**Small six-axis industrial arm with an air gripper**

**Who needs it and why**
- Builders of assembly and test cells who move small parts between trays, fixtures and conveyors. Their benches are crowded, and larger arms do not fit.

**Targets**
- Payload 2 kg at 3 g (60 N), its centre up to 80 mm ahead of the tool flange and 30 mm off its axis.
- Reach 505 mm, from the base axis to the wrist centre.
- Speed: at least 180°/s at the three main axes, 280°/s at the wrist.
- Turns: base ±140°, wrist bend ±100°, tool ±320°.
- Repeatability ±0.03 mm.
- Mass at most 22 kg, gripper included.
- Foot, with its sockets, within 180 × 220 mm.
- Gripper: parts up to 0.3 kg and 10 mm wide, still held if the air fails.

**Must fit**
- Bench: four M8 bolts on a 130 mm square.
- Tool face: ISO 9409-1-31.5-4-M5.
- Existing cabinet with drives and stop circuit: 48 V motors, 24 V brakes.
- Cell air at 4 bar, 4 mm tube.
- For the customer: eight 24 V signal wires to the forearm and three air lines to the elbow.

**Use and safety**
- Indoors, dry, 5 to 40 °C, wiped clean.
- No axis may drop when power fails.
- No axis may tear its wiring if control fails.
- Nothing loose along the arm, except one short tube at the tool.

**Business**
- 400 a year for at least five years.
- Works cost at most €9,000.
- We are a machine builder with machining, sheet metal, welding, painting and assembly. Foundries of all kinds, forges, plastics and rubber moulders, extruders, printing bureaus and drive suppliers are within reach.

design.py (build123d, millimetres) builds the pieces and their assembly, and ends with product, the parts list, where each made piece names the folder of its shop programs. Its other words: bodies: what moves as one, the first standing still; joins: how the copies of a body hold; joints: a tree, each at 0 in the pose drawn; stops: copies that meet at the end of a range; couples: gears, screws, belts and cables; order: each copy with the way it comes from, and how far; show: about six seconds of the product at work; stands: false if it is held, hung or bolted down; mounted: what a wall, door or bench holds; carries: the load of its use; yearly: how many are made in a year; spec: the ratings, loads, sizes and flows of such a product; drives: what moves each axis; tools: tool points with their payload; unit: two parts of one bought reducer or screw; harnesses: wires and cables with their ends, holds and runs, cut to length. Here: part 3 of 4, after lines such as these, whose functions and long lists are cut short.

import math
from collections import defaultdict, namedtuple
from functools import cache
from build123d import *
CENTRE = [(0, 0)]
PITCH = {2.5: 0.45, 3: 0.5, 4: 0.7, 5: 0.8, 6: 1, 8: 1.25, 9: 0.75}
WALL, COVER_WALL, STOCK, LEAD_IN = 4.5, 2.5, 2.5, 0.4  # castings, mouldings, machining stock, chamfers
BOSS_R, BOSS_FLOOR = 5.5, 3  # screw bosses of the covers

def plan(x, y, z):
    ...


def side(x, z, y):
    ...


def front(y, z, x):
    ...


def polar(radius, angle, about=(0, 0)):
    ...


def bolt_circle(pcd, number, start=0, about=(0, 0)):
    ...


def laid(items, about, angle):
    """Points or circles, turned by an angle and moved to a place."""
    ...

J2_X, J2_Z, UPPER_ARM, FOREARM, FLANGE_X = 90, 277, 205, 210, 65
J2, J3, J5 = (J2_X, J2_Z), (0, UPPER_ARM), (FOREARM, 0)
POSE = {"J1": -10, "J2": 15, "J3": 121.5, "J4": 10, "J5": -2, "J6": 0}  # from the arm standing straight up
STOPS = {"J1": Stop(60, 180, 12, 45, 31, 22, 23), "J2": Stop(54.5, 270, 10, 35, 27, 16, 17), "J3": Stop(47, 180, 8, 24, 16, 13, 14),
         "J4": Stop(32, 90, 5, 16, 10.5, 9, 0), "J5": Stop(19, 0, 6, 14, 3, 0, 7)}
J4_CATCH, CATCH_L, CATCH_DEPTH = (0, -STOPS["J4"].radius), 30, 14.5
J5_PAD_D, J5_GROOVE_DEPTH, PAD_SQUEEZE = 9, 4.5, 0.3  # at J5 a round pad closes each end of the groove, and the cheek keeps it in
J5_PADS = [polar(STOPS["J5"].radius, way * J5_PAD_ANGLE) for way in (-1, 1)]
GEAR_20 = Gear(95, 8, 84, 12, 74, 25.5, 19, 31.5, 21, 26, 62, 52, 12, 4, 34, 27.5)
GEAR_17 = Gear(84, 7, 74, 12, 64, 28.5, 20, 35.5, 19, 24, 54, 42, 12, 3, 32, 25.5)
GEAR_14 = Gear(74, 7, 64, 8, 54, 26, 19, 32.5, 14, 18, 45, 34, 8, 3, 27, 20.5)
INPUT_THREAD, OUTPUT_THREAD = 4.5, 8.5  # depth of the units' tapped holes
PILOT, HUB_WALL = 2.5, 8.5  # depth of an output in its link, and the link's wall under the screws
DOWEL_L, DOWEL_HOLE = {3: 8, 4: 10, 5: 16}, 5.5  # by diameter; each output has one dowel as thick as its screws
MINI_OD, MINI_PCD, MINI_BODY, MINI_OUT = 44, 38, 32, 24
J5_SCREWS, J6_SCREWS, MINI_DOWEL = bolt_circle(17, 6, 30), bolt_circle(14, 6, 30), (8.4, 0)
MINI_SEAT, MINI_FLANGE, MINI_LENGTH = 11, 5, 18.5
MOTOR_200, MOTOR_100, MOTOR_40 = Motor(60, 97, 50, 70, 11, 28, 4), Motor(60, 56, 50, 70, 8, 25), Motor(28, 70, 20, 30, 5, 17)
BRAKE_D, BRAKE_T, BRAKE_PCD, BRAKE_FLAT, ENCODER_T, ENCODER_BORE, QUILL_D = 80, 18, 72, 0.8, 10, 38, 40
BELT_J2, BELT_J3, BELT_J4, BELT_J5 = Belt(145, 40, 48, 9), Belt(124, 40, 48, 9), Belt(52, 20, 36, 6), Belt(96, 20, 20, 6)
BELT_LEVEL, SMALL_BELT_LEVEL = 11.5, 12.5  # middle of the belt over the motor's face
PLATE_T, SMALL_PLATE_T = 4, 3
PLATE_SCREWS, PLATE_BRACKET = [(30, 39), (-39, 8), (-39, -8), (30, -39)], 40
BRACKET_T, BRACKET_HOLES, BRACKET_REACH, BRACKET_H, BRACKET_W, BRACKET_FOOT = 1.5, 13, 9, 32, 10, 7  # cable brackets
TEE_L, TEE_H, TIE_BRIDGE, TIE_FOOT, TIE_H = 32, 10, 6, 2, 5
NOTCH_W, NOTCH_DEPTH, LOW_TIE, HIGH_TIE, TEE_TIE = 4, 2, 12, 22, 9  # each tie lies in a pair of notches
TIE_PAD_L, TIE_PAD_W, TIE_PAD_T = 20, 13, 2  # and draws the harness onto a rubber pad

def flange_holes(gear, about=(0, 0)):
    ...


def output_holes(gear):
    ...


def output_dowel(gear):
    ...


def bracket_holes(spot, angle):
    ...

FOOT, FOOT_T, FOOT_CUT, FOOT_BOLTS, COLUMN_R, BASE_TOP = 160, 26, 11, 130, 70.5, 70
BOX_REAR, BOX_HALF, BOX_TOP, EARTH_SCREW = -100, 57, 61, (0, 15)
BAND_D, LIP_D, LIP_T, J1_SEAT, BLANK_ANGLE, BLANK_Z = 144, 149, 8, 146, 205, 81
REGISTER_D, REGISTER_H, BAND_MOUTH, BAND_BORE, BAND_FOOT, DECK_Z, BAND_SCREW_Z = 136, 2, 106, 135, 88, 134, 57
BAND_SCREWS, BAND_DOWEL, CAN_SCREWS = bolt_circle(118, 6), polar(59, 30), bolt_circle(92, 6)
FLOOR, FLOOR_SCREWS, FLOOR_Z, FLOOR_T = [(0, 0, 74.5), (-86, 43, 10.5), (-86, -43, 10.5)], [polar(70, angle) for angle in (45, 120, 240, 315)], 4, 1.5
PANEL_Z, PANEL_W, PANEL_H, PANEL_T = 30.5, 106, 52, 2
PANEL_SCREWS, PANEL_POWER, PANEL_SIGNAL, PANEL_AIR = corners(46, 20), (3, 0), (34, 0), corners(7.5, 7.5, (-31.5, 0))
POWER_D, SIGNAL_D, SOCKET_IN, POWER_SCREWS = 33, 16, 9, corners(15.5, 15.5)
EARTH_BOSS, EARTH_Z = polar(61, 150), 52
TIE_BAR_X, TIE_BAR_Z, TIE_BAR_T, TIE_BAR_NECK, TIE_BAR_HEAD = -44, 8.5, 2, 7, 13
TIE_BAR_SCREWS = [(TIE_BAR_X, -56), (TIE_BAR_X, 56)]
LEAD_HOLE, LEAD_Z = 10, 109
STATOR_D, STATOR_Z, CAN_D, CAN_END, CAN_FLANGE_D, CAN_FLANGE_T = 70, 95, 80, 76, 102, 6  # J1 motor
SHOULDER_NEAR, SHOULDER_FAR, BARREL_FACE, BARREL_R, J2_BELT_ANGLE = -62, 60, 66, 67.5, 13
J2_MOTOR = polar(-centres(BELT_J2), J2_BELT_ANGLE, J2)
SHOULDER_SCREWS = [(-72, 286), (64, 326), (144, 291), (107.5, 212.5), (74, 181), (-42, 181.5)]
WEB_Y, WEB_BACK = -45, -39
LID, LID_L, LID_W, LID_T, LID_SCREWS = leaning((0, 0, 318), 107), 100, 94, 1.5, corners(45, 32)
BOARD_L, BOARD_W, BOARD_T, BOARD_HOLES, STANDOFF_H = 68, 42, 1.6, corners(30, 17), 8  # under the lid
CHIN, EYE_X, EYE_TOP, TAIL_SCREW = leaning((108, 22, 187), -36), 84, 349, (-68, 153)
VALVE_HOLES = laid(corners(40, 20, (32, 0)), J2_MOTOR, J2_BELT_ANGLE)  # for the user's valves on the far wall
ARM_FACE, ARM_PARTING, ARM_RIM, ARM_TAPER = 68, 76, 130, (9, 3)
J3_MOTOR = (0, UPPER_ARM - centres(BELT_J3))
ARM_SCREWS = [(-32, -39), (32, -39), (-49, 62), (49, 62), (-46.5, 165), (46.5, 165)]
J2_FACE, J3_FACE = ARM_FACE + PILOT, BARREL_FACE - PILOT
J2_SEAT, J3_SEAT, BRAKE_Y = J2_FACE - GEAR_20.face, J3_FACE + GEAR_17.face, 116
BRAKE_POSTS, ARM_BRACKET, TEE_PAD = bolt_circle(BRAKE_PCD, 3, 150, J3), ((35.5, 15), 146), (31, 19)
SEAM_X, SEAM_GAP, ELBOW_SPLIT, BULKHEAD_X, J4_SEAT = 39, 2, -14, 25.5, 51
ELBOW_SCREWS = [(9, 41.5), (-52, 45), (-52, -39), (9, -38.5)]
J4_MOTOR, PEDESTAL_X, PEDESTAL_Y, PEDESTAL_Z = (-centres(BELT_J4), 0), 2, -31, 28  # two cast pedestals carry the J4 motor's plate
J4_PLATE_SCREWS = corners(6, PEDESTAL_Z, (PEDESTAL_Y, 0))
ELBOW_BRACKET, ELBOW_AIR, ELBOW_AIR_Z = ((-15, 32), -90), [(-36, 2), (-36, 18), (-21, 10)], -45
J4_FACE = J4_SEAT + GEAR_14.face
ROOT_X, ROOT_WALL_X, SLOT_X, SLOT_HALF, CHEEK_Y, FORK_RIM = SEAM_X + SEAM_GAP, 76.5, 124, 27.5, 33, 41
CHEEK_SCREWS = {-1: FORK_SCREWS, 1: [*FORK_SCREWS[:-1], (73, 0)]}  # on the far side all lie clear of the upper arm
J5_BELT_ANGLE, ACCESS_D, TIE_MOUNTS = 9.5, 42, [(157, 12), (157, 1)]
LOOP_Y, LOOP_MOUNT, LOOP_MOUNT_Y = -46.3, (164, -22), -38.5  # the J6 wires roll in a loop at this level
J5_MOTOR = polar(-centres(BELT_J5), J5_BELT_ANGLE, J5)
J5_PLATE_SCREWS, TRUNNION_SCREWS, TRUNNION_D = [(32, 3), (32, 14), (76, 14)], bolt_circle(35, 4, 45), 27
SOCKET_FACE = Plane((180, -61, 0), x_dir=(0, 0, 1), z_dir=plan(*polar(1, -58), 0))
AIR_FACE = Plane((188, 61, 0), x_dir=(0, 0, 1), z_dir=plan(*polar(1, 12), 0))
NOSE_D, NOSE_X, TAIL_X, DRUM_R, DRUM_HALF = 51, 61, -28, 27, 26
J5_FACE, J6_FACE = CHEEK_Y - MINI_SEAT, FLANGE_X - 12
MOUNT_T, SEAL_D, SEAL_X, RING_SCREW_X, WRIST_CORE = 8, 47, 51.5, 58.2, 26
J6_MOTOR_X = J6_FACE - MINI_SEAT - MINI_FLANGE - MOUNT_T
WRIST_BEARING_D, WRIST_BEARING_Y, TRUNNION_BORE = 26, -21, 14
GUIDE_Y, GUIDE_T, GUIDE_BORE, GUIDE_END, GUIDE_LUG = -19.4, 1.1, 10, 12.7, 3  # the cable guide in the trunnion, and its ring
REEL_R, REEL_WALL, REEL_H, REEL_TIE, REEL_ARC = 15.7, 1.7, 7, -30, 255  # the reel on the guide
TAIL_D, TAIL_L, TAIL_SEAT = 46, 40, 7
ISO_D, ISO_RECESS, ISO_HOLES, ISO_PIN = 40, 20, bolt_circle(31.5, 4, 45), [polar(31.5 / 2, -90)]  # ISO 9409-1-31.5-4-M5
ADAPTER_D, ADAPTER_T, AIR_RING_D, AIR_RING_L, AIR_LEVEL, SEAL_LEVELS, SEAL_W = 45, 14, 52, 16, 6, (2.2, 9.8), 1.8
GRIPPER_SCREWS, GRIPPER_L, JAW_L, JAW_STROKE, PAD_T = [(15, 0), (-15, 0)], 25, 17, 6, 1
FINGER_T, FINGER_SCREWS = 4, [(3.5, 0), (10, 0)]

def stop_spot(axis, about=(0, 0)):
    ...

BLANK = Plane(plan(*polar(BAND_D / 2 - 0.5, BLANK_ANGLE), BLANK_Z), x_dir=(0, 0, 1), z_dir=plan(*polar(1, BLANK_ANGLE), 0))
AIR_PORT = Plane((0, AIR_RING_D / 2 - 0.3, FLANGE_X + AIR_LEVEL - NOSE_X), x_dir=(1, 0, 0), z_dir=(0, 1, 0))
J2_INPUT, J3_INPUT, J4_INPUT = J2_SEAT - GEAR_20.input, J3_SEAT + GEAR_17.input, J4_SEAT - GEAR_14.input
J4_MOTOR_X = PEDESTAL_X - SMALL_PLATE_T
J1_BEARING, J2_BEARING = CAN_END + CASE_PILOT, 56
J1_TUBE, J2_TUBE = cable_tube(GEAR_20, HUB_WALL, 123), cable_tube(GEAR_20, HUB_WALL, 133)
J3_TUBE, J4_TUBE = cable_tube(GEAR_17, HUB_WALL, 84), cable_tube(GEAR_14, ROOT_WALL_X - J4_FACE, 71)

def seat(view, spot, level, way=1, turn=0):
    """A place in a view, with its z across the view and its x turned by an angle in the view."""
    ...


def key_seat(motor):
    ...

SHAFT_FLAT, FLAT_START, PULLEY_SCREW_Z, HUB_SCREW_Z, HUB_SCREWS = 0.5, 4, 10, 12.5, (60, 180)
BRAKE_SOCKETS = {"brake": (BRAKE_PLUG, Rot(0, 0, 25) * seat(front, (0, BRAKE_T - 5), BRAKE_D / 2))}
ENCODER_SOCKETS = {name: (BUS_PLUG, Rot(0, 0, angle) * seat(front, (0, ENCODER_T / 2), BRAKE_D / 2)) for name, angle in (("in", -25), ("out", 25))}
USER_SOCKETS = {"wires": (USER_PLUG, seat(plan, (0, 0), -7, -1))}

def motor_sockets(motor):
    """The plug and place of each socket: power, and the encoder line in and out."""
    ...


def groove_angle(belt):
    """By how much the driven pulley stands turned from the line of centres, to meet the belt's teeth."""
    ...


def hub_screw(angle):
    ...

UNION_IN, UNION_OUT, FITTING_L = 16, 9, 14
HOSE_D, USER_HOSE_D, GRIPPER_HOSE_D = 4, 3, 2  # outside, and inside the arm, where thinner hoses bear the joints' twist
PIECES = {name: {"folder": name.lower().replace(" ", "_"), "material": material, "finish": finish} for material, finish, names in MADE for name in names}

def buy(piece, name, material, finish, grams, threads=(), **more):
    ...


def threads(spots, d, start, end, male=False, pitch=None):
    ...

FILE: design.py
for size, gear, rating, grams in ((20, GEAR_20, "100 to 1, 40 N m", (938, 276, 120)), (17, GEAR_17, "100 to 1, 24 N m", (680, 200, 120)), (14, GEAR_14, "50 to 1, 5.4 N m", (483, 142, 74))):
    name = f"strain wave reducer with crossed roller bearing and piloted output, hollow size {size}, {rating}"
    buy(f"Gear {size} housing", name, "alloy steel", "grey steel", grams[0])
    buy(f"Gear {size} output", name, "bearing steel", "bright steel", grams[1], threads(output_holes(gear), gear.out_m, gear.face, gear.face - OUTPUT_THREAD))
    buy(f"Gear {size} input", name, "alloy steel", "bright steel", grams[2], threads(bolt_circle(gear.in_pcd, 6), 3, -gear.input, INPUT_THREAD - gear.input))
for axis, screws, inlet in (("J5", J5_SCREWS, "shaft"), ("J6", J6_SCREWS, "bore")):
    name = f"strain wave reducer with four-point bearing, flat size 11, 100 to 1, 5 N m, input {inlet}"
    buy(f"{axis} gear housing", name, "alloy steel", "grey steel", 62)
    buy(f"{axis} gear output", name, "bearing steel", "bright steel", 24, threads(screws, 3, 0, -6))
    buy(f"{axis} wave generator", name, "bearing steel", "bright steel", 22)
for piece, motor, name, grams in (("J2 motor", MOTOR_200, "AC servo motor 200 W, 48 V, 0.64 N m at 5.8 A, 4500 rpm, keyed shaft, 24 V brake, 17-bit absolute bus encoder", (1160, 40)),
                                  ("J3 motor", MOTOR_100, "flat AC servo motor 100 W, 48 V, 0.32 N m at 3.8 A, 6000 rpm, 17-bit absolute bus encoder", (520, 20)),
                                  ("Wrist motor", MOTOR_40, "AC servo motor 40 W, 48 V, 0.1 N m at 1.3 A, 6000 rpm, 24 V brake, 17-bit absolute bus encoder", (244, 6))):
    buy(piece, name, "aluminium", "black paint", grams[0], threads(bolt_circle(motor.pcd, 4, 45), 2.5, 0, -5) if motor is MOTOR_40 else ())
    buy(piece + " shaft", name, "steel", "bright steel", grams[1])
for axis, belt in (("J2", BELT_J2), ("J3", BELT_J3), ("J4", BELT_J4), ("J5", BELT_J5)):
    buy(f"{axis} belt", f"timing belt HTD 3M, {belt.width} wide, endless, {belt.teeth} teeth", "rubber", "black rubber", round(belt.teeth * belt.width / 150), flexible=True)
for piece, belt, motor, grams in (("J2 motor pulley", BELT_J2, MOTOR_200, 42), ("J3 motor pulley", BELT_J3, MOTOR_100, 45), ("Small pulley", BELT_J5, MOTOR_40, 6), ("Plain pulley", BELT_J5, MOTOR_40, 5)):
    large, plain = belt.driver > 20, piece == "Plain pulley"
    screw = {"male": False, "d": 3 + large, "pitch": PITCH[3 + large], "from": [14 if large else 8, 0, PULLEY_SCREW_Z * large], "to": [motor.shaft / 2, 0, PULLEY_SCREW_Z * large]}
    buy(piece, "flanged " * (not plain) + f"timing pulley HTD 3M, {belt.driver} teeth, bore {motor.shaft}" + " with keyway" * bool(motor.key) + " with flat, and hub" * plain,
        "aluminium", "aluminium", grams, [screw])

buy("J1 stator", "frameless torque motor 70 x 10, bore 40, 0.75 N m, potted, wound for 48 V and 4500 rpm, with earth lead", "laminated silicon steel", "copper", 193)
buy("J1 rotor", PIECES["J1 stator"]["bought"], "steel ring with neodymium magnets", "nickel", 72)
buy("Brake", "hollow-shaft spring-applied brake 0.8 N m, 24 V 7 W, bore 40 with a flat, 80 x 18", "steel", "blackened steel", 330)
buy("Brake disc", PIECES["Brake"]["bought"], "steel", "grey steel", 45)
buy("J1 encoder", "hollow-shaft absolute bus encoder 18 bit, multi-turn by battery, 5 V, bore 38, 80 x 10", "aluminium", "dark grey paint", 60)
buy("J1 encoder disc", PIECES["J1 encoder"]["bought"], "steel", "bright steel", 30,
    [{"male": False, "d": 3, "pitch": PITCH[3], "from": [*polar(QUILL_D / 2 + 3, angle), HUB_SCREW_Z], "to": [*polar(ENCODER_BORE / 2, angle), HUB_SCREW_Z]} for angle in HUB_SCREWS])
for piece, name, grams in (("Shaft bearing", "deep groove ball bearing 61808-2Z, 40 x 52 x 7", (20, 13)), ("Wrist bearing", "BEARING 6803", (5, 3))):
    buy(piece + " outer", name, "bearing steel", "bright steel", grams[0])
    buy(piece + " inner", name, "bearing steel", "bright steel", grams[1])
buy("Power socket", "circular panel socket with square flange, 37 size 16 crimp contacts, earth mates first, 250 V 13 A", "aluminium", "nickel", 60)
buy("Signal socket", "screened push-pull panel socket M16, 14 crimp contacts, 50 V 2 A", "aluminium", "nickel", 16, threads(CENTRE, SIGNAL_D, 0, -SOCKET_IN, True, 1))
buy("Signal socket nut", "jam nut M16 x 1", "aluminium", "nickel", 2, threads(CENTRE, SIGNAL_D, 0, 3, pitch=1))
buy("User socket", "push-pull panel socket M14, 9 contacts, 30 V 1 A, with a header behind", "brass", "blackened steel", 12, threads(CENTRE, 14, 0, -7, True, 1))
buy("Dust cap", "dust cap for an M14 push-pull socket", "silicone", "light grey rubber", 0.4)
buy("User socket nut", "panel nut M14 x 1", "brass", "nickel", 2, threads(CENTRE, 14, 0, 3, pitch=1))
for piece, d in (("Bulkhead union", USER_HOSE_D), ("Gripper line union", GRIPPER_HOSE_D)):
    buy(piece, f"reducing push-in bulkhead union for {HOSE_D} and {d} mm tube, M9 x 0.75, 10 bar", "brass", "nickel", 8, threads(CENTRE, 9, 0, 2 - UNION_IN, True))
buy("Union nut", "panel nut M9 x 0.75", "brass", "nickel", 1, threads(CENTRE, 9, 0, 3))
buy("Air fitting", "push-in fitting M3 for 4 mm tube, straight, 10 bar", "brass", "nickel", 2, threads(CENTRE, 3, 0, -3, True))
buy("Key", "parallel key DIN6885 A 4 x 4 x 16, steel C45", "steel C45", "bright steel", 1.9)
buy("Lead bush", "push-in cable bush for a 10 mm hole", "PA6", "black plastic", 0.3)
buy("Hole plug", "hole plug 42 mm, flat head", "LDPE", "#f1f1ee plastic", 3)
buy("Tie mount", "screw-down cable tie mount 13 x 8, M3", "PA6", "white plastic", 0.5)
buy("Flange seal", "shaft seal 40 x 47 x 4", "rubber NBR", "black rubber", 3)
buy("Rotary seal", "PTFE rotary cap seal with rubber energiser, 42.6 x 45.2 x 1.8, 10 bar", "PTFE on rubber NBR", "dark grey plastic", 0.6)
buy("Gripper body", "parallel gripper with air cylinder, jaws on ball guides, kept in step by rack and pinion, 2 x 6 mm, spring to close with 18 N a jaw, opens at 4 bar", "aluminium", "aluminium", 45)
buy("Gripper jaw", PIECES["Gripper body"]["bought"], "aluminium", "#2f8fd8 paint", 9)
for d, length in ((3, 8), (4, 10), (5, 16), (5, 30), (6, 14), (8, 24), (10, 35), (12, 45)):
    buy(f"Dowel {d}x{length}", f"hardened dowel pin {d} m6 x {length}, steel, ISO 8734", "hardened steel, 60 HRC", "ground steel", round(d * d * length / 162, 1))
for axis, stop in STOPS.items():
    if stop.pad:
        buy(f"{axis} stop pad", f"urethane buffer sleeve {stop.pad} x {stop.pin} x {stop.length - stop.depth}, 90 Shore A", "polyurethane rubber", "black rubber",
            round((stop.pad**2 - stop.pin**2) * (stop.length - stop.depth) / 1060, 1))
buy("J5 stop pad", f"urethane buffer round {J5_PAD_D} x {J5_GROOVE_DEPTH}, 90 Shore A", "polyurethane rubber", "black rubber", 0.3)
STANDARD = {"Port seal": "ORING 3x1", "Board standoff": "STANDOFF M3x8", "Tool pin": "ISO2338 5x12"}
PIECES.update({piece: {"bought": name} for piece, name in STANDARD.items()})

# Where each copy stands, on which body, and when it is fitted
# Screws go in with medium thread locker; those of the moulded covers, which it would craze, have a nylon patch. "glue" is retaining compound, and contact adhesive under the rubber pads.
ON_BASE = Location()
ON_SHOULDER = Rot(0, 0, POSE["J1"])
ON_ARM = ON_SHOULDER * Pos(J2_X, 0, J2_Z) * Rot(0, POSE["J2"], 0)
ON_ELBOW = ON_ARM * Pos(0, 0, UPPER_ARM) * Rot(0, POSE["J3"] - 90, 0)
ON_FORK = ON_ELBOW * Rot(POSE["J4"], 0, 0)
ON_WRIST = ON_FORK * Pos(FOREARM, 0, 0) * Rot(0, POSE["J5"], 0)
ON_FLANGE = ON_WRIST * Pos(FLANGE_X, 0, 0) * Rot(0, 90, 0) * Rot(0, 0, POSE["J6"])
FLIP = Rot(180, 0, 0)
PLACES, BODIES, ORDER, JOINS, ANCHORS = defaultdict(list), defaultdict(list, base=[]), [], [], {}


def lift(z):
    return Pos(0, 0, z)


def point(place, x=0, y=0, z=0):
    return [round(v, 4) for v in (place * Pos(x, y, z)).position]


def heading(place, x=0, y=0, z=1):
    return [round(v, 6) for v in ((place * Pos(x, y, z)).position - place.position).normalized()]


def copy(piece, body, place):
    PLACES[piece].append(place)
    BODIES[body].append(f"{piece}-{len(PLACES[piece])}")
    return BODIES[body][-1]


def step(names, way, travel=160):
    ORDER.append({"put": names, "from": heading(way), "travel": travel})
    return names


def detour(*moves):
    """Gives the last step a way of several moves, each (length, place whose +z it follows), from its seat outward."""
    ORDER[-1] = {"put": ORDER[-1]["put"], "path": [[length * v for v in heading(place)] for length, place in moves]}


def put(piece, body, place, way=None, joined=None, travel=160):
    """Fits one copy from its own +z, or from the +z of another place."""
    name = copy(piece, body, place)
    step([name], place if way is None else way, travel)
    if joined:
        JOINS.append([name, *joined])
    return name


def fasten(size, body, place, spots=CENTRE, kind="Screw"):
    piece = f"{kind} {size}"
    standard = {"Screw": "ISO4762", "Button screw": "ISO7380", "Set screw": "ISO4026"}[kind]
    PIECES[piece] = {"bought": f"{standard} {size}", "finish": "stainless steel" if kind == "Button screw" else "blackened steel"}
    return step([copy(piece, body, place * Pos(*spot)) for spot in spots], place, 60)


def fasten_in(size, body, link, view, spots, level, way, kind="Screw"):
    """Screws at spots of one of a link's views; their heads bear on that level and point that way."""
    place = seat(view, (0, 0), level, way)
    fasten(size, body, link * place, [tuple(Plane(place).to_local_coords(view(*spot, level)))[:2] for spot in spots], kind)


def fit_dowel(d, body, place, host, length=None, depth=None):
    """A pin that is pressed into its host and stands out along the +z of a place on the host's face."""
    length = length or DOWEL_L[d]
    return put(f"Dowel {d}x{length}", body, place * lift(-(depth or length / 2)), joined=(host, "press"), travel=40)


def fit_stop_pin(axis, body, link, view, face, way, host):
    """A pin that stands out of a face of its link, that way, and its pad."""
    stop, place = STOPS[axis], link * seat(view, stop_spot(axis), face, way)
    pin = fit_dowel(stop.pin, body, place, host, stop.length, stop.depth)
    if stop.pad:
        put(f"{axis} stop pad", body, place, joined=(pin, "press"), travel=40)


def as_group(name, first, way, travel=160):
    """Turns the steps from the first on into a sub-assembly that is built aside."""
    ORDER[first:] = [{"group": name, "steps": ORDER[first:]}]
    step(["@" + name], way, travel)


def fit_padded(hold, piece, body, place, pad, way=None, travel=160):
    """A bracket for the harness, with its pad bonded on beforehand. pad: the place of that on the bracket, with x along the harness."""
    first = len(ORDER)
    bracket = put(piece, body, place)
    ANCHORS[hold] = put("Tie pad", body, place * pad, joined=(bracket, "glue"), travel=20), place * pad
    as_group(f"{hold} anchor", first, place if way is None else way, travel)


def on_finger(level):
    return seat(front, (0, level), BRACKET_REACH, 1, 90)


def fit_gear(size, gear, place, bodies, screw, input_turn=0):
    step([copy(f"Gear {size} {part}", body, place * Rot(0, 0, turn)) for part, body, turn in zip(("housing", "output", "input"), bodies[:3], (0, bodies[3], input_turn))], place)
    fasten(screw, bodies[0], place * lift(gear.flange), flange_holes(gear))
    return PLACES[f"Gear {size} input"][-1] * lift(-gear.input) * FLIP, PLACES[f"Gear {size} output"][-1] * lift(gear.face)


def fit_pulley(piece, body, place, motor):
    large = motor is not MOTOR_40
    put(piece, body, place, travel=30)
    length = 8 if large else 5
    fasten(f"M{3 + large}x{length}", body, place * Pos(motor.shaft / 2 - SHAFT_FLAT + length, 0, PULLEY_SCREW_Z * large) * Rot(0, 90, 0), kind="Set screw")


def fit_motor(axis, motor, body, place):
    """Motor, plate and pulley, built aside. The place is the motor's face, with x toward the gear."""
    small, shaft = motor is MOTOR_40, f"{axis} motor shaft"
    piece = "Wrist motor" if small else f"{axis} motor"
    put(f"{axis} motor plate" if small else "Motor plate", body, place * lift(SMALL_PLATE_T) * FLIP if small else place)
    step([copy(piece, body, place), copy(piece + " shaft", shaft, place)], place * FLIP)
    if small:
        fasten("M2.5x6", body, place * lift(SMALL_PLATE_T), bolt_circle(motor.pcd, 4, 45))
    else:
        fasten("M4x10", body, place * lift(-6) * FLIP, bolt_circle(motor.pcd, 4, 45))
        hold, level = ("shoulder", HIGH_TIE) if axis == "J2" else ("arm head", LOW_TIE)
        fit_padded(hold, "Cable bracket", body, place * Pos(PLATE_BRACKET, 0, PLATE_T + BRACKET_T) * FLIP, on_finger(level), place)
        fasten("M3x5", body, place * lift(PLATE_T + BRACKET_T), bracket_holes((PLATE_BRACKET, 0), 0))
    if motor.key:
        put("Key", shaft, place * key_seat(motor), travel=20)
    fit_pulley({"J4": "Small pulley", "J5": "Plain pulley"}.get(axis, f"{axis} motor pulley"), shaft, place * lift(SMALL_BELT_LEVEL if small else BELT_LEVEL), motor)


def fit_belt(axis, belt, body, place):
    """Looped round the flanged pulley and slid onto the plain one, before the motor's plate is drawn back and screwed down."""
    level = BELT_LEVEL if belt.driver > 20 else SMALL_BELT_LEVEL
    ORDER.append({"put": [copy(f"{axis} belt", body, place * lift(level - belt.width / 2))], "in_place": "wound"})


def fit_tube(axis, gear, body, output, link):
    put(f"{axis} cable tube", body, output, output * FLIP, (link, "press"))
    fit_dowel(gear.out_m, body, output * Pos(*output_dowel(gear)) * FLIP, link)


def fit_bush(axis, tube, body, output):
    d, end, _ = tube.outside[0]
    put(f"End bush {d}", body, output * lift(end) * FLIP, joined=(f"{axis} cable tube-1", "snap"), travel=60)


# J1: gear, frameless motor, brake and encoder on one hollow shaft in the band
put("Base", "base", ON_BASE)
fasten("M4x6", "base", seat(side, EARTH_SCREW, -FOOT / 2 + 1.5, -1), kind="Button screw")
fit_dowel(5, "base", Pos(*BAND_DOWEL, BASE_TOP), "Base-1")
first = len(ORDER)
put("Band", "base", ON_BASE)
fasten("M5x12", "base", BLANK.location)
fit_stop_pin("J1", "base", ON_BASE, plan, J1_SEAT, 1, "Band-1")
AT_J1 = lift(J1_SEAT)
J1_IN, J1_OUT = fit_gear(20, GEAR_20, AT_J1, ("base", "shoulder", "J1 input", POSE["J1"]), "M3x14")
put("J1 rotor shaft", "J1 input", J1_IN)
fasten("M3x8", "J1 input", J1_IN * lift(4), bolt_circle(GEAR_20.in_pcd, 6))
put("J1 rotor", "J1 input", J1_IN * lift(8.5), joined=("J1 rotor shaft-1", "glue"))
can = len(ORDER)
put("Motor housing", "base", ON_BASE)
put("Lead bush", "base", seat(front, (0, LEAD_Z), -CAN_D / 2, -1), joined=("Motor housing-1", "press"), travel=20)
put("J1 stator", "base", lift(STATOR_Z), joined=("Motor housing-1", "glue"))
as_group("J1 stator housing", can, FLIP)
fasten("M4x16", "base", lift(DECK_Z - CAN_FLANGE_T) * FLIP, CAN_SCREWS)
# The outer ring lies between the housing's shoulder and the brake's pilot; the inner floats on the shaft, which the gear locates.
step([copy("Shaft bearing outer", "base", lift(J1_BEARING)), copy("Shaft bearing inner", "J1 input", lift(J1_BEARING))], FLIP)
AT_BRAKE = lift(CAN_END) * FLIP * Rot(0, 0, 120)
AT_ENCODER = AT_BRAKE * lift(BRAKE_T) * Rot(0, 0, 120)
step([copy("Brake", "base", AT_BRAKE), copy("Brake disc", "J1 input", lift(CAN_END) * FLIP)], FLIP)
step([copy("J1 encoder", "base", AT_ENCODER), copy("J1 encoder disc", "J1 input", AT_ENCODER)], FLIP)
fasten("M3x35", "base", AT_ENCODER * lift(ENCODER_T), bolt_circle(BRAKE_PCD, 3))
for angle in HUB_SCREWS:
    fasten("M3x4", "J1 input", AT_ENCODER * hub_screw(angle) * lift(-0.02), kind="Set screw")
as_group("J1 drive", first, ON_BASE)
fasten("M6x25", "base", lift(BAND_SCREW_Z) * FLIP, BAND_SCREWS)

# Shoulder and J2
first = len(ORDER)
put("Shoulder", "shoulder", ON_SHOULDER)
fit_tube("J1", GEAR_20, "shoulder", J1_OUT, "Shoulder-1")
fasten("M8x8", "shoulder", ON_SHOULDER * Pos(EYE_X, 0, EYE_TOP), kind="Set screw")  # plugs the lifting eye's thread
fasten("M4x6", "shoulder", ON_SHOULDER * CHIN.location, kind="Button screw")
fasten_in("M3x6", "shoulder", ON_SHOULDER, side, [TAIL_SCREW], SHOULDER_NEAR + 1.5, -1, "Button screw")
fasten_in("M5x6", "shoulder", ON_SHOULDER, side, VALVE_HOLES, SHOULDER_FAR, 1, "Button screw")
as_group("shoulder", first, J1_OUT)
fasten("M4x16", "shoulder", J1_OUT * lift(HUB_WALL), output_holes(GEAR_20))
fit_bush("J1", J1_TUBE, "shoulder", J1_OUT)
AT_J2, AT_J2_MOTOR = ON_SHOULDER * seat(side, J2, J2_SEAT), ON_SHOULDER * seat(side, J2_MOTOR, WEB_Y, -1, J2_BELT_ANGLE)
J2_IN, J2_OUT = fit_gear(20, GEAR_20, AT_J2, ("shoulder", "upper arm", "J2 input", POSE["J2"]), "M3x14", -J2_BELT_ANGLE - groove_angle(BELT_J2))
first = len(ORDER)
put("J2 input shaft", "J2 input", J2_IN)
step([copy("Shaft bearing outer", "shoulder", J2_IN * lift(J2_BEARING)), copy("Shaft bearing inner", "J2 input", J2_IN * lift(J2_BEARING))], AT_J2)
JOINS += [["Shaft bearing inner-2", "J2 input shaft-1", "press"], ["Shaft bearing outer-2", "Shoulder-1", "glue"]]
as_group("J2 input", first, J2_IN)
fasten("M3x8", "J2 input", J2_IN * lift(4), bolt_circle(GEAR_20.in_pcd, 6))
first = len(ORDER)
fit_motor("J2", MOTOR_200, "shoulder", AT_J2_MOTOR)
as_group("J2 motor", first, AT_J2_MOTOR)
fit_belt("J2", BELT_J2, "shoulder", AT_J2_MOTOR)
fasten("M4x10", "shoulder", AT_J2_MOTOR * lift(PLATE_T), PLATE_SCREWS)

# Upper arm and J3
first = len(ORDER)
put("Upper arm", "upper arm", ON_ARM)
fit_tube("J2", GEAR_20, "upper arm", J2_OUT, "Upper arm-1")
fit_stop_pin("J2", "upper arm", ON_ARM, side, ARM_FACE, -1, "Upper arm-1")
as_group("upper arm", first, J2_OUT)
fasten("M4x16", "upper arm", J2_OUT * lift(HUB_WALL), output_holes(GEAR_20))
fit_bush("J2", J2_TUBE, "upper arm", J2_OUT)
AT_ARM_BRACKET = ON_ARM * seat(side, ARM_BRACKET[0], J2_FACE + HUB_WALL, 1, ARM_BRACKET[1])
fit_padded("arm foot", "Cable tee", "upper arm", AT_ARM_BRACKET, seat(front, (-TEE_TIE, BRACKET_H - TEE_H / 2), BRACKET_REACH))
detour((8, AT_ARM_BRACKET), (8, ON_ARM * FLIP), (80, AT_ARM_BRACKET))
fasten("M3x8", "upper arm", AT_ARM_BRACKET * lift(BRACKET_T), bracket_holes((0, 0), 0))
AT_J3, AT_J3_MOTOR, AT_J3_BRAKE = ON_ARM * seat(side, J3, J3_SEAT, -1), ON_ARM * seat(side, J3_MOTOR, ARM_RIM, 1, 90), ON_ARM * seat(side, J3, BRAKE_Y, 1, 270)
J3_IN, J3_OUT = fit_gear(17, GEAR_17, AT_J3, ("upper arm", "elbow", "J3 input", 90 - POSE["J3"]), "M3x12")
step([copy("Brake", "upper arm", AT_J3_BRAKE), copy("Brake disc", "J3 input", J3_IN * lift(BRAKE_Y - J3_INPUT))], J3_IN)
put("J3 input shaft", "J3 input", J3_IN)  # with the brake released, so that its hub finds the shaft
fasten("M3x8", "J3 input", J3_IN * lift(4), bolt_circle(GEAR_17.in_pcd, 6))
fasten("M3x25", "upper arm", AT_J3_BRAKE * lift(BRAKE_T), bolt_circle(BRAKE_PCD, 3))

# Elbow housing and J4
first = len(ORDER)
put("Elbow housing", "elbow", ON_ELBOW)
fit_tube("J3", GEAR_17, "elbow", J3_OUT, "Elbow housing-1")
fit_stop_pin("J3", "elbow", ON_ELBOW, side, BARREL_FACE, 1, "Elbow housing-1")
AT_ELBOW_AIR = [ON_ELBOW * seat(plan, spot, ELBOW_AIR_Z, -1) for spot in ELBOW_AIR]
step([copy("Bulkhead union", "elbow", place) for place in AT_ELBOW_AIR], AT_ELBOW_AIR[0], 30)
as_group("elbow", first, J3_OUT)
fasten("M3x14", "elbow", J3_OUT * lift(HUB_WALL), output_holes(GEAR_17))
fit_bush("J3", J3_TUBE, "elbow", J3_OUT)
AT_ELBOW_BRACKET = ON_ELBOW * seat(side, ELBOW_BRACKET[0], ELBOW_SPLIT, -1, ELBOW_BRACKET[1])  # at the rim, so that J3 twists the harness across the whole housing
fit_padded("elbow", "Cable bracket", "elbow", AT_ELBOW_BRACKET * lift(BRACKET_T) * FLIP, on_finger(LOW_TIE), AT_ELBOW_BRACKET)
fasten("M3x6", "elbow", AT_ELBOW_BRACKET * lift(BRACKET_T), bracket_holes((0, 0), 0))
AT_J4, AT_J4_MOTOR = ON_ELBOW * seat(front, (0, 0), J4_SEAT), ON_ELBOW * seat(front, J4_MOTOR, J4_MOTOR_X)
first = len(ORDER)
J4_IN, J4_OUT = fit_gear(14, GEAR_14, AT_J4, ("elbow", "forearm", "J4 input", POSE["J4"]), "M3x12")
flange_screws = ORDER.pop()  # the pulley goes on at the bench, before the gear is screwed down
put("J4 pulley", "J4 input", J4_IN)
fasten("M3x8", "J4 input", J4_IN * lift(4), bolt_circle(GEAR_14.in_pcd, 6))
as_group("J4 gear", first, AT_J4)
ORDER.append(flange_screws)
fit_dowel(STOPS["J4"].pin, "elbow", ON_ELBOW * seat(front, J4_CATCH, J4_SEAT), "Elbow housing-1", CATCH_L, CATCH_DEPTH)
FROM_CAP = ON_ELBOW * seat(side, (0, 0), 0, -1)
first = len(ORDER)
fit_motor("J4", MOTOR_40, "elbow", AT_J4_MOTOR)
as_group("J4 motor", first, FROM_CAP)
fit_belt("J4", BELT_J4, "elbow", AT_J4_MOTOR)
fasten_in("M3x10", "elbow", ON_ELBOW, front, J4_PLATE_SCREWS, J4_MOTOR_X, -1)

# Forearm and J5
first = len(ORDER)
put("Forearm", "forearm", ON_FORK)
fit_tube("J4", GEAR_14, "forearm", J4_OUT, "Forearm-1")
fit_stop_pin("J4", "forearm", ON_FORK, front, J4_FACE - PILOT, -1, "Forearm-1")
as_group("forearm", first, J4_OUT)
AT_ROOT = ON_FORK * seat(front, (0, 0), ROOT_WALL_X)
AT_FORK_BRACKET = AT_ROOT * Pos(0, output_holes(GEAR_14)[1][1], 0) * Rot(0, 0, -90)
fit_padded("forearm", "Cable bracket", "forearm", AT_FORK_BRACKET, on_finger(HIGH_TIE), travel=200)
fasten("M3x14", "forearm", AT_ROOT * lift(BRACKET_T), output_holes(GEAR_14)[1:3])
fasten("M3x12", "forearm", AT_ROOT, output_holes(GEAR_14)[3:] + output_holes(GEAR_14)[:1])
put("Hole plug", "forearm", ON_FORK * seat(front, (0, 0), SLOT_X), joined=("Forearm-1", "snap"))
fit_bush("J4", J4_TUBE, "forearm", J4_OUT)
detour((45, AT_J4 * FLIP), (26, ON_ELBOW), (80, FROM_CAP))
AT_J5, J5_OUT = ON_FORK * seat(side, J5, J5_FACE, -1), ON_WRIST * seat(side, (0, 0), J5_FACE, -1)
first = len(ORDER)
put("Wrist body", "wrist", ON_WRIST)
fit_dowel(3, "wrist", J5_OUT * Pos(*MINI_DOWEL) * FLIP, "Wrist body-1")
for spot in J5_PADS:
    put("J5 stop pad", "wrist", ON_WRIST * seat(side, spot, J5_GROOVE_DEPTH - DRUM_HALF, -1), joined=("Wrist body-1", "press"), travel=20)
as_group("wrist body", first, AT_J4)
J5_TURN = J5_BELT_ANGLE + 180
step([copy("J5 gear housing", "forearm", AT_J5), copy("J5 gear output", "wrist", J5_OUT), copy("J5 wave generator", "J5 input", ON_FORK * seat(side, J5, J5_FACE, -1, J5_TURN))], AT_J5 * FLIP)
fasten("M3x10", "forearm", AT_J5 * FLIP * lift(MINI_SEAT + MINI_FLANGE), bolt_circle(MINI_PCD, 4))
fasten("M3x8", "wrist", J5_OUT * lift(4), J5_SCREWS)
AT_GUIDE = ON_WRIST * seat(side, (0, 0), GUIDE_Y, -1)
put("J5 guide ring", "wrist", AT_GUIDE, travel=60)
AT_TRUNNION, bearing = ON_FORK * seat(side, J5, -CHEEK_Y, -1), ON_WRIST * seat(side, (0, 0), WRIST_BEARING_Y, -1)
first = len(ORDER)
put("Trunnion", "forearm", AT_TRUNNION)
fit_stop_pin("J5", "forearm", AT_TRUNNION, plan, 0, -1, "Trunnion-1")
step([copy("Wrist bearing outer", "wrist", bearing), copy("Wrist bearing inner", "forearm", bearing)], bearing * FLIP)
JOINS.append(["Wrist bearing inner-1", "Trunnion-1", "press"])
as_group("trunnion", first, AT_TRUNNION)
fasten("M3x8", "forearm", AT_TRUNNION * lift(3), TRUNNION_SCREWS)
put("J5 cable guide", "wrist", AT_GUIDE, joined=("J5 guide ring-1", "snap"), travel=60)
fit_pulley("Small pulley", "J5 input", ON_FORK * seat(side, J5, CHEEK_Y + SMALL_BELT_LEVEL, 1, J5_TURN), MOTOR_40)  # the flanges run under the crown of the cover
AT_J5_MOTOR = ON_FORK * seat(side, J5_MOTOR, CHEEK_Y, 1, J5_BELT_ANGLE)
first = len(ORDER)
fit_motor("J5", MOTOR_40, "forearm", AT_J5_MOTOR)
as_group("J5 motor", first, AT_J5_MOTOR)
fit_belt("J5", BELT_J5, "forearm", AT_J5_MOTOR)
fasten_in("M3x8", "forearm", ON_FORK, side, laid(J5_PLATE_SCREWS, J5_MOTOR, J5_BELT_ANGLE), CHEEK_Y + SMALL_PLATE_T, 1)
for spot, level in zip([*TIE_MOUNTS, LOOP_MOUNT], (-CHEEK_Y, -CHEEK_Y, LOOP_MOUNT_Y)):
    place = ON_FORK * seat(side, spot, level, -1)
    put("Tie mount", "forearm", place)
    fasten("M3x6", "forearm", place * lift(TIE_FOOT), kind="Button screw")

# Connector plate; then the harness goes in, and the J3 motor is plugged and lowered into its window
AT_PANEL, AT_FLOOR = seat(front, (0, PANEL_Z), BOX_REAR - PANEL_T), lift(FLOOR_Z - FLOOR_T)
first = len(ORDER)
put("Connector plate", "base", AT_PANEL)
put("Power socket", "base", AT_PANEL * Pos(*PANEL_POWER) * FLIP)
fasten("M3x6", "base", PLACES["Power socket"][0] * lift(2.5), POWER_SCREWS, "Button screw")
for piece, nut, spots in (("Signal socket", "Signal socket nut", [PANEL_SIGNAL]), ("Gripper line union", "Union nut", PANEL_AIR[:1]), ("Bulkhead union", "Union nut", PANEL_AIR[1:])):
    step([copy(piece, "base", AT_PANEL * Pos(*spot) * FLIP) for spot in spots], AT_PANEL * FLIP)
    step([copy(nut, "base", AT_PANEL * Pos(*spot, PANEL_T)) for spot in spots], AT_PANEL)
as_group("connector plate", first, AT_PANEL * FLIP)
fit_padded("base", "Tie bar", "base", lift(TIE_BAR_Z - TIE_BAR_T), Pos(TIE_BAR_X + TIE_BAR_NECK, 0, TIE_BAR_T), FLIP)
fasten("M3x8", "base", lift(TIE_BAR_Z - TIE_BAR_T) * FLIP, TIE_BAR_SCREWS, "Button screw")
*_, LAST_PANEL_SCREW = fasten("M3x8", "base", AT_PANEL * FLIP, PANEL_SCREWS, "Button screw")
[EARTH_WIRE_SCREW] = fasten("M4x8", "base", seat(plan, EARTH_BOSS, EARTH_Z - 0.8, -1))  # its seat is masked from the paint
first = len(ORDER)
fit_motor("J3", MOTOR_100, "upper arm", AT_J3_MOTOR)
as_group("J3 motor", first, AT_J3_MOTOR)
fit_belt("J3", BELT_J3, "upper arm", AT_J3_MOTOR)
fasten("M4x10", "upper arm", AT_J3_MOTOR * lift(PLATE_T), PLATE_SCREWS)

# J6 slides in beside its wires, which lie in their channel; it is plugged and tied from behind
AT_J6, AT_J6_MOTOR = ON_WRIST * seat(front, (0, 0), J6_FACE, 1, -90), ON_WRIST * seat(front, (0, 0), J6_MOTOR_X, 1, -90)
first = len(ORDER)
put("J6 motor mount", "wrist", AT_J6_MOTOR)
step([copy("Wrist motor", "wrist", AT_J6_MOTOR), copy("Wrist motor shaft", "J6 input", AT_J6_MOTOR)], AT_J6 * FLIP)
fasten("M2.5x6", "wrist", AT_J6_MOTOR * lift(2.5), bolt_circle(MOTOR_40.pcd, 4, 45))
step([copy("J6 gear housing", "wrist", AT_J6), copy("J6 gear output", "flange", ON_FLANGE * lift(-12)), copy("J6 wave generator", "J6 input", AT_J6)], AT_J6)
JOINS.append(["J6 wave generator-1", "Wrist motor shaft-3", "glue"])  # the shaft's flat drives it
as_group("J6 drive", first, AT_J6)
*_, LAST_J6_SCREW = fasten("M3x20", "wrist", AT_J6 * lift(-MINI_SEAT), bolt_circle(MINI_PCD, 4))
put("Flange seal", "wrist", ON_WRIST * seat(front, (0, 0), SEAL_X), joined=("Wrist body-1", "press"))
first = len(ORDER)
put("Tool flange", "flange", ON_FLANGE)
put("Tool pin", "flange", ON_FLANGE * Pos(*ISO_PIN[0], -7), joined=("Tool flange-1", "press"), travel=30)  # at the bench, with the flange's back rim on the anvil
fit_dowel(3, "flange", ON_FLANGE * Pos(*MINI_DOWEL, -12) * FLIP, "Tool flange-1", depth=3)
as_group("tool flange", first, ON_FLANGE)
fasten("M3x8", "flange", ON_FLANGE * lift(-9), J6_SCREWS)

# Gripper
AT_AIR_RING = AT_J6 * lift(NOSE_X - J6_FACE)
put("Air ring", "wrist", AT_AIR_RING)
for way in (1, -1):
    fasten_in("M2.5x4", "wrist", ON_WRIST, plan, [(RING_SCREW_X, 0)], way * (NOSE_D / 2 - 0.5), way, "Button screw")
AT_FITTING = AT_AIR_RING * AIR_PORT.location
put("Air fitting", "wrist", AT_FITTING, travel=20)
first = len(ORDER)
put("Gripper adapter", "flange", ON_FLANGE)
for level in SEAL_LEVELS:
    put("Rotary seal", "flange", ON_FLANGE * lift(level - SEAL_W / 2))
as_group("adapter", first, ON_FLANGE)
fasten("M5x12", "flange", ON_FLANGE * lift(6), ISO_HOLES)
AT_GRIPPER = ON_FLANGE * lift(ADAPTER_T)
put("Port seal", "flange", AT_GRIPPER * lift(-0.4))
AT_JAWS = {f"jaw {n}": AT_GRIPPER * Rot(0, 0, turn) * Pos(0, PAD_T, GRIPPER_L) for n, turn in ((1, 0), (2, 180))}
step([copy("Gripper body", "flange", AT_GRIPPER), *[copy("Gripper jaw", body, place) for body, place in AT_JAWS.items()]], ON_FLANGE)
fasten("M3x8", "flange", AT_GRIPPER * lift(3), GRIPPER_SCREWS, "Button screw")
for body, place in AT_JAWS.items():
    first, at_finger = len(ORDER), place * seat(side, (0, 3), 0, 1, 90)
    finger = put("Finger", body, at_finger)
    put("Finger pad", body, at_finger * lift(-PAD_T), at_finger * FLIP, (finger, "glue"), 20)
    as_group(f"finger of {body}", first, ON_FLANGE)
    fasten("M3x8", body, place * seat(side, (0, 3), 8.2, 1, 90), FINGER_SCREWS, "Button screw")

# Plates and covers
put("Bottom plate", "base", AT_FLOOR, FLIP)
fasten("M3x8", "base", AT_FLOOR * FLIP, FLOOR_SCREWS, "Button screw")
AT_LID = ON_SHOULDER * LID.location
UNDER_LID = AT_LID * lift(LID_T) * FLIP
first = len(ORDER)
put("Shoulder lid", "shoulder", AT_LID)
for spot in BOARD_HOLES:
    put("Board standoff", "shoulder", UNDER_LID * Pos(*spot), AT_LID, ("Shoulder lid-1", "press"))
put("Battery board", "shoulder", UNDER_LID * lift(STANDOFF_H))
fasten("M3x6", "shoulder", UNDER_LID * lift(STANDOFF_H + BOARD_T), BOARD_HOLES)
as_group("lid", first, AT_LID, 40)  # it lifts out on its wires, so the cell is changed with the encoders powered
fasten("M3x8", "shoulder", AT_LID * lift(LID_T), LID_SCREWS, "Button screw")
for piece, body, link, spots, rim, way in (("Shoulder cover", "shoulder", ON_SHOULDER, SHOULDER_SCREWS, SHOULDER_NEAR, -1),
                                           ("Arm cover", "upper arm", ON_ARM, ARM_SCREWS, ARM_RIM, 1),
                                           ("Elbow cap", "elbow", ON_ELBOW, ELBOW_SCREWS, ELBOW_SPLIT, -1)):
    put(piece, body, link, link * seat(side, (0, 0), 0, way))
    fasten_in("M3x8", body, link, side, spots, rim + way * BOSS_FLOOR, way)

AT_SOCKET, AT_FORK_AIR = ON_FORK * SOCKET_FACE.location, ON_FORK * AIR_FACE.location
for piece, way, fitting, nut, place in (("Cable cheek cover", -1, "User socket", "User socket nut", AT_SOCKET), ("Belt cheek cover", 1, "Gripper line union", "Union nut", AT_FORK_AIR)):
    first = len(ORDER)
    put(piece, "forearm", ON_FORK)
    put(fitting, "forearm", place, travel=30)
    put(nut, "forearm", place * FLIP * lift(COVER_WALL), travel=20)
    outward = ON_FORK * seat(side, (0, 0), 0, way)
    as_group(piece.lower(), first, outward)
    detour((10, outward), (120, ON_FORK))
    fasten_in("M3x8", "forearm", ON_FORK, side, CHEEK_SCREWS[way], way * (FORK_RIM + BOSS_FLOOR), way)
put("Dust cap", "forearm", AT_SOCKET * lift(6), joined=("User socket-1", "press"), travel=20)
AT_TAIL = ON_WRIST * seat(front, (0, 0), TAIL_X + TAIL_SEAT, -1)
put("Wrist cap", "wrist", AT_TAIL)
detour((22, AT_TAIL), (90, ON_FORK))
for way in (1, -1):
    fasten_in("M3x5", "wrist", ON_WRIST, plan, [(TAIL_X + TAIL_SEAT / 2, 0)], way * (NOSE_D / 2 - 0.5), way, "Button screw")

# Wiring
# The drives, the brake outputs and the two-channel stop circuit stand in the controller's cabinet; a stop cuts motor and brake supplies.
# Every circuit in the arm is protective extra-low voltage, from isolating supplies in the cabinet, where each drive and supply has its fuse.
# Power socket (13 A a contact): 48 V three-phase and an earth wire for each motor; 24 V for six brakes (0.3 A each); earth for the base.
# Signal socket: 5 V, 0.45 A and one screened RS-485 bus, which passes from encoder to encoder and is terminated in the last; nine user wires, 24 V, 0.5 A.
# The battery board lies in that line and adds 3.6 V for the turn counters. Screwed faces are masked from paint and anodising, so each link is bonded through its motor.
# Air, 4 bar, from the cell's valves: three lines to the elbow, and one to the forearm that goes on to open the gripper.
# In the cable tubes the wires lie loose and greased, and fill under a third of the bore. Hoses and bus are thin, to bear the twist along each axis.
# At J5 nothing twists: the J6 wires turn with the wrist, in its guide, and wind off the guide's reel into a rolling loop in the cable cheek.
# The wrist has its own harness, which stays in it. To change the J4 belt or the forearm, the cheek covers come off, and the four plugs under them
# are pulled and drawn back through the J4 tube one by one, with the hose.
Feed = namedtuple("Feed", "rated peak wire")  # amps at the joint's rated and peak torque; Mini-Fit plugs bear 9 A and Nano-Fit 6 A without end
FEEDS = {"J1": Feed(5.4, 11.2, "AWG18"), "J2": Feed(4.3, 8.9, "AWG20"), "J3": Feed(3.4, 7.7, "AWG20"),
         "J4": Feed(1.3, 4.1, "AWG24"), "J5": Feed(1.3, 2.9, "AWG24"), "J6": Feed(1.3, 2.9, "AWG24")}
USER_WIRES, ENCODER_AMPS = 9, 0.07
OWN_BRAKE = ("J1", "J3")  # the other brakes are in their motors
BUS = ["signal", "J1", "board", "J2", "J3", "J4", "J5", "J6"]
BOARD_OUT = ["+5V", "GND", "SD+", "SD-", "SCREEN", "VBAT"]
BOARD_IN = ["+5V_IN", *BOARD_OUT[1:]]
POWER, BUS_CABLES, WRIST_WIRES, WRIST_CABLES = [("PE", "earth.1", "AWG16 PTFE green-yellow", 0)], [], [], []

for axis, feed in FEEDS.items():
    POWER += [(f"{axis}_{phase}", f"{axis} power.{k}", f"{feed.wire} PTFE flex {colour}", feed.rated) for k, phase, colour in ((1, "U", "red"), (2, "V", "white"), (3, "W", "black"))]
    POWER += [("PE", f"{axis} power.4", f"{feed.wire} PTFE flex green-yellow", 0)]
    POWER += [(f"{axis}_BRAKE{pole}", f"{axis} brake.{k}" if axis in OWN_BRAKE else f"{axis} power.{k + 4}", "AWG26 PTFE flex yellow", 0.3) for k, pole in enumerate("+-", 1)]
WIRES = [[net, f"power.{pin}", *rest] for pin, (net, *rest) in enumerate(POWER, 1)]
WIRES += [[f"USER{k}", f"signal.{k + 5}", f"user wires.{k}", "AWG30 PTFE flex grey", 0.5] for k in range(1, USER_WIRES + 1)]
for k, (start, end) in enumerate(zip(BUS, BUS[1:]), 1):
    amps = round(ENCODER_AMPS * sum(unit in FEEDS for unit in BUS[k:]), 2)
    supply = [((BOARD_IN if "board" in BUS[k:] else BOARD_OUT)[0], 1, "red", amps), ("GND", 2, "black", amps)] + [("VBAT", 6, "orange", 0.01)] * (k > 1)
    data = [["SD+", "3", "3", "blue", 0.02], ["SD-", "4", "4", "white", 0.02], ["SCREEN", "5", "5", "screen", 0]]
    source, sink = f"{start} out" if k > 1 else start, f"{end} in"
    wires, cables = (WRIST_WIRES, WRIST_CABLES) if end == BUS[-1] else (WIRES, BUS_CABLES)
    wires += [[net, f"{source}.{pin}", f"{sink}.{pin}", f"AWG26 PTFE flex {colour}", load] for net, pin, colour, load in supply]
    cables += [{"kind": "2x0.05 screened twisted pair PTFE robot cable, thin wall", "d": 1.5, "from": source, "to": sink, "cores": data}]


def wire_end(on, by, place, **more):
    """An end at a place: its wires leave along +z, and its pins count along +x."""
    return {"on": on, "by": by, "at": point(place), "out": heading(place), "row": heading(place, 1, 0, 0), **more}


def tie(piece, number, at, along):
    place = PLACES[piece][number - 1]
    return {"tie": f"{piece}-{number}", "at": point(place, *at), "along": heading(place, *along)}


def tie_on_pad(hold, height, way):
    pad, place = ANCHORS[hold]
    return {"tie": pad, "at": point(place, z=TIE_PAD_T + height), "along": heading(place, way, 0, 0)}


def led(link, *points):
    return [point(link, *spot) for spot in points]


def hose(d, start, end):
    return {"kind": "blue PU hose", "d": d, "from": start, "to": end}


def braided(*via):
    return {"via": list(via), "cover": "braid"}


def dressed(*via):
    """A run that is bent down onto the cheek's floor, under the rolling loop."""
    return {"via": list(via), "dressed": True}


PLUGGED = [("J1", "Brake-1", AT_BRAKE, BRAKE_SOCKETS), ("J1", "J1 encoder-1", AT_ENCODER, ENCODER_SOCKETS), ("J2", "J2 motor-1", AT_J2_MOTOR, motor_sockets(MOTOR_200)),
           ("J3", "Brake-2", AT_J3_BRAKE, BRAKE_SOCKETS), ("J3", "J3 motor-1", AT_J3_MOTOR, motor_sockets(MOTOR_100)), ("user", "User socket-1", AT_SOCKET, USER_SOCKETS),
           *[(f"J{k + 3}", f"Wrist motor-{k}", place, motor_sockets(MOTOR_40)) for k, place in enumerate(PLACES["Wrist motor"], 1)]]
J1_PAIR, J1_PAIR_Y = (-76, 49), -14  # the J1 drive comes with its leads, and is plugged under the roof of the connector box
J6_PAIR, J6_PAIR_X = (-35, 31), 99  # the wrist's wires are plugged under the cable cheek's cover
ENDS = {
    **{name: wire_end("Connector plate-1", f"push-pull {pins}", PLACES[piece][0] * FLIP * lift(SOCKET_IN), drawn=f"{piece}-1", fitted_in_place=True, **rating)
       for name, piece, pins, rating in (("power", "Power socket", 37, {"amps": 13, "mm2": 1.5}), ("signal", "Signal socket", 14, {"amps": 2}))},
    "board in": {"board": "Battery board-1", "ref": "J1", "keyed": "by colour"},
    "board out": {"board": "Battery board-1", "ref": "J2", "keyed": "by colour"},
    "earth": {"on": EARTH_WIRE_SCREW, "by": "ring M4", "at": [*EARTH_BOSS, EARTH_Z], "out": [-0.8, -0.6, 0], "row": [0, 0, -1]},
    "J1 power": wire_end("Base-1", "Mini-Fit 2x2", seat(side, J1_PAIR, J1_PAIR_Y), mates="J1 leads.plug"),
    **{f"{unit} {name}": wire_end(piece, plug, place * socket, keyed="by colour") for unit, piece, place, sockets in PLUGGED for name, (plug, socket) in sockets.items() if (unit, name) != (BUS[-1], "out")},
    **{f"{name} {k}": wire_end(f"{piece}-{k}", "fitting", place * FLIP * lift(UNION_IN))
       for name, piece in (("air", "Bulkhead union"), ("gripper air", "Gripper line union")) for k, place in enumerate(PLACES[piece], 1)},
}
WRIST_ENDS = {"plug": wire_end("Forearm-1", "Nano-Fit 2x3", ON_FORK * seat(front, J6_PAIR, J6_PAIR_X, 1, 90), mates="Arm.J6 power", fitted_in_place=True),
              "J5 out": ENDS.pop("J5 out"), **{name: {**ENDS.pop(name), "after": LAST_J6_SCREW} for name in ("J6 power", "J6 in")}}
ENDS["J6 power"] = wire_end("Forearm-1", "Nano-Fit 2x3", ON_FORK * seat(front, J6_PAIR, J6_PAIR_X, -1, 90), mates="Wrist.plug", keyed="by colour")
HOLDS = {
    **{hold: tie_on_pad(hold, height, way) for hold, height, way in (("base", 5.5, 1), ("shoulder", 5.5, -1), ("arm foot", 5, -1), ("arm head", 5, -1), ("elbow", 5, -1), ("forearm", 3.5, 1))},
    "cheek": tie("Tie mount", 1, (TIE_BRIDGE, 0, TIE_H + 1.6), (1, 0, 0)),
}
WRIST_HOLDS = {
    "cheek": tie("Tie mount", 2, (TIE_BRIDGE, 0, TIE_H + 2.4), (1, 0, 0)),
    "loop": tie("Tie mount", 3, (TIE_BRIDGE, 0, LOOP_MOUNT_Y - LOOP_Y), (-1, 0, 0)),
    "reel": tie("J5 cable guide", 1, (*polar(REEL_R + 2.6, REEL_TIE), GUIDE_Y - LOOP_Y), (*polar(1, REEL_TIE - 90), 0)),
    "wrist": {"tie": "Wrist motor-3", "at": point(ON_WRIST, TAIL_X - 9, *polar(15.7, 215)), "along": heading(ON_WRIST, -1, 0, 0), "after": LAST_J6_SCREW},
}
RUNS = [
    ["power", 61, "base"],
    ["signal", 72, "base"],
    *[[f"air {k}", length, "base"] for k, length in enumerate((74, 67, 57), 4)],
    ["gripper air 1", 63, "base"],
    ["power", 80, [-74, 2, 36], [-76, 10, 48], "earth"],
    ["power", 70, [-72, 8, 32], [-70, 20, 42], "J1 power"],
    ["power", 90, [-62, -12, 44], [-42, -29, 53], "J1 brake"],
    ["signal", 70, [-66, 34, 34], [-52, 36, 44], "J1 in"],
    ["base", 125, [-50, 6, 18], [-46, 26, 20], [-20, 50, 26], [-6, 59, 42], "J1 out"],
    ["base", 294, [-8, 0, 22], [0, 0, 44], *led(ON_SHOULDER, (0, 0, 175), (0, 3, 225), (-2, -4, 250)), "shoulder"],
    ["board in", 135, *led(ON_SHOULDER, (0, -8, 282), (22, 4, 270), (28, -20, 264), (14, -41, 260), (0, -40, 256)), "shoulder"],
    ["board out", 130, *led(ON_SHOULDER, (6, 18, 282), (28, 24, 262), (14, 34, 250)), "J2 in"],
    ["J2 power", 125, *led(ON_SHOULDER, (2, 32, 257), (8, -20, 268), (5, -38, 265), (-2, -38, 257)), "shoulder"],
    ["J2 out", 145, *led(ON_SHOULDER, (6, 32, 250), (22, -18, 252), (12, -41, 254), (0, -40, 255)), "shoulder"],
    ["shoulder", 341, *led(ON_SHOULDER, (-2, -66, 256), (22, -89, 261), (66, -90, 271), (90, -64, 277)), *led(ON_ARM, (0, 79, 0), (6, 98, 6)), "arm foot"],
    ["arm foot", 185, *led(ON_ARM, (40, 102, 58), (40, 95, 112), (24, 93, 137), (4, 104, 140)), "arm head"],  # it lies between the J3 motor and the wall
    ["J3 power", 90, *led(ON_ARM, (-7, 92, 141)), "arm head"],
    ["arm foot", 195, *led(ON_ARM, (40, 92, 58), (41, 82, 110), (38, 80, 138), (22, 80, 143)), "J3 in"],
    ["J3 out", 92, *led(ON_ARM, (-18, 82, 138), (-22, 90, 148), (-8, 100, 146)), "arm head"],
    ["J3 brake", 70, *led(ON_ARM, (-4, 104, 155)), "arm head"],
    ["arm head", 266, *led(ON_ARM, (0, 148, 141), (0, 168, 162), (0, 168, 186), (0, 148, 205)), *led(ON_ELBOW, (0, 55, 0), (-8, 28, 8)), "elbow"],
    ["elbow", 112, *led(ON_ELBOW, (-22, -24, 23), (-50, -31, 24), (-80, -30, 20), (-89, -29, 8)), "J4 power"],
    *[["elbow", length, *led(ON_ELBOW, (-22, -24, 21), (-50, -31, 21), (-76, -31, 19), (-87, -34, 10)), end] for end, length in (("J4 in", 119), ("J4 out", 122))],
    ["elbow", 150, *led(ON_ELBOW, (-19, -16, 18), (-34, -23, 22), (-50, -8, 25), (-50, 12, 20), (-43, 17, 2), (-37, 5, -17)), "air 1"],
    ["elbow", 150, *led(ON_ELBOW, (-19, -16, 18), (-34, -23, 22), (-50, -8, 27), (-50, 16, 23), (-43, 25, 4), (-37, 20, -16)), "air 2"],
    ["elbow", 150, *led(ON_ELBOW, (-19, -16, 18), (-34, -23, 22), (-49, -8, 25), (-46, 14, 20), (-34, 20, 2), (-23, 12, -16)), "air 3"],
    ["elbow", 284, *led(ON_ELBOW, (-20, -19, 19), (-44, -30, 26), (-72, -20, 27), (-83, -5, 14), (-64, 0, 0), (-5, 0, 0)), *led(ON_FORK, (75, 0, 0)), "forearm"],
    ["forearm", 85, *led(ON_FORK, (110, -18, 5), (104, -44, -2), (99, -50, -17)), "J5 power"],
    ["forearm", 90, *led(ON_FORK, (111, -16, 8), (105, -40, 8), (100, -50, -5)), "J5 in"],
    ["forearm", 109, *led(ON_FORK, (113, 14, 8), (114, 38, 20), (140, 49, 12)), "gripper air 2"],
    ["forearm", 72, *led(ON_FORK, (109, -7, 9), (102, -15, 21), (87, -24, 29)), "J6 power"],
    dressed("forearm", 97, *led(ON_FORK, (111, -2, 2), (113, -36.5, 12), (148, -36.5, 12)), "cheek"),
    ["cheek", 63, *led(ON_FORK, (177, -43, 12), (176, -49, 10), (168, -54, 6), (164, -50, 1), (167, -45, 0)), "user wires"],
]
WRIST_RUNS = [
    dressed("cheek", 73, *led(ON_FORK, (148, -37, 1), (130, -37, 3), (116, -36, 30)), "plug"),
    ["cheek", 100, *led(ON_FORK, (146, -37, 1), (114, -34, 7), (97, -41, 10), (100, -51, -3)), "J5 out"],
    ["cheek", 48, *led(ON_FORK, (174, -40, 0), (182, -42, -11)), "loop"],
    braided("loop", 170, *led(ON_FORK, *[(x, LOOP_Y, z) for x, z in ((150, -21), (137, -1), (151, 20), (180, 22), (210, 18.4), (226, 9))]), "reel"),
    braided("reel", 95, *led(ON_WRIST, (4, -48, -16), (-5.5, -45, -6.5), (-0.5, -35, 2), (1.5, -27, 2), (-6.5, -16.7, 0), (-22, -16, -3)), "wrist"),
    ["wrist", 42, *led(ON_WRIST, (-50, -12, -9), (-57, -3, -5)), "J6 power"],
    ["wrist", 43, *led(ON_WRIST, (-49, -12, -9), (-57, -8, -2)), "J6 in"],
]


def leads(axis, end):
    """The wires that go on from a plug pair to a motor."""
    return [[net, f"plug.{k}", f"{end}.{k}", *rest] for k, (net, _, *rest) in enumerate((wire for wire in POWER if wire[1].startswith(f"{axis} power")), 1)]


HARNESSES = [
    {"name": "Arm", "after": LAST_PANEL_SCREW, "ends": ENDS, "holds": HOLDS, "runs": RUNS, "wires": WIRES,
     "cables": BUS_CABLES + [hose(GRIPPER_HOSE_D, "gripper air 1", "gripper air 2"), *[hose(USER_HOSE_D, f"air {k + 3}", f"air {k}") for k in (1, 2, 3)]]},
    {"name": "Wrist", "after": LAST_PANEL_SCREW, "ends": WRIST_ENDS, "holds": WRIST_HOLDS, "runs": WRIST_RUNS, "wires": leads("J6", "J6 power") + WRIST_WIRES, "cables": WRIST_CABLES},
    {"name": "J1 leads", "after": LAST_PANEL_SCREW,
     "ends": {"stator": wire_end("J1 stator-1", "lead", seat(front, (0, LEAD_Z - 1), 2 - STATOR_D / 2, -1), pitch=1.7),
              "plug": wire_end("Base-1", "Mini-Fit 2x2", seat(side, J1_PAIR, J1_PAIR_Y, -1), mates="Arm.J1 power", fitted_in_place=True)},
     "runs": [{"via": ["plug", 135, [-68, -40, 46], [-46, -28, 48], [-43, -18, 64], [-50, -4, 96], "stator"], "cover": "sleeve"}],
     "wires": leads("J1", "stator")},
    {"name": "Gripper air", "ends": {"arm": wire_end("Gripper line union-2", "fitting", AT_FORK_AIR * lift(UNION_OUT)), "ring": wire_end("Air fitting-1", "fitting", AT_FITTING * lift(FITTING_L))},
     "runs": [["arm", 135, *led(ON_WRIST, (35, 76, 0), (68, 66, 0)), "ring"]], "cables": [hose(HOSE_D, "arm", "ring")]},
]


def hinge(name, on, moves, place, **more):
    return {"name": name, "type": "hinge", "on": on, "moves": moves, "at": point(place), "axis": heading(place), **more}
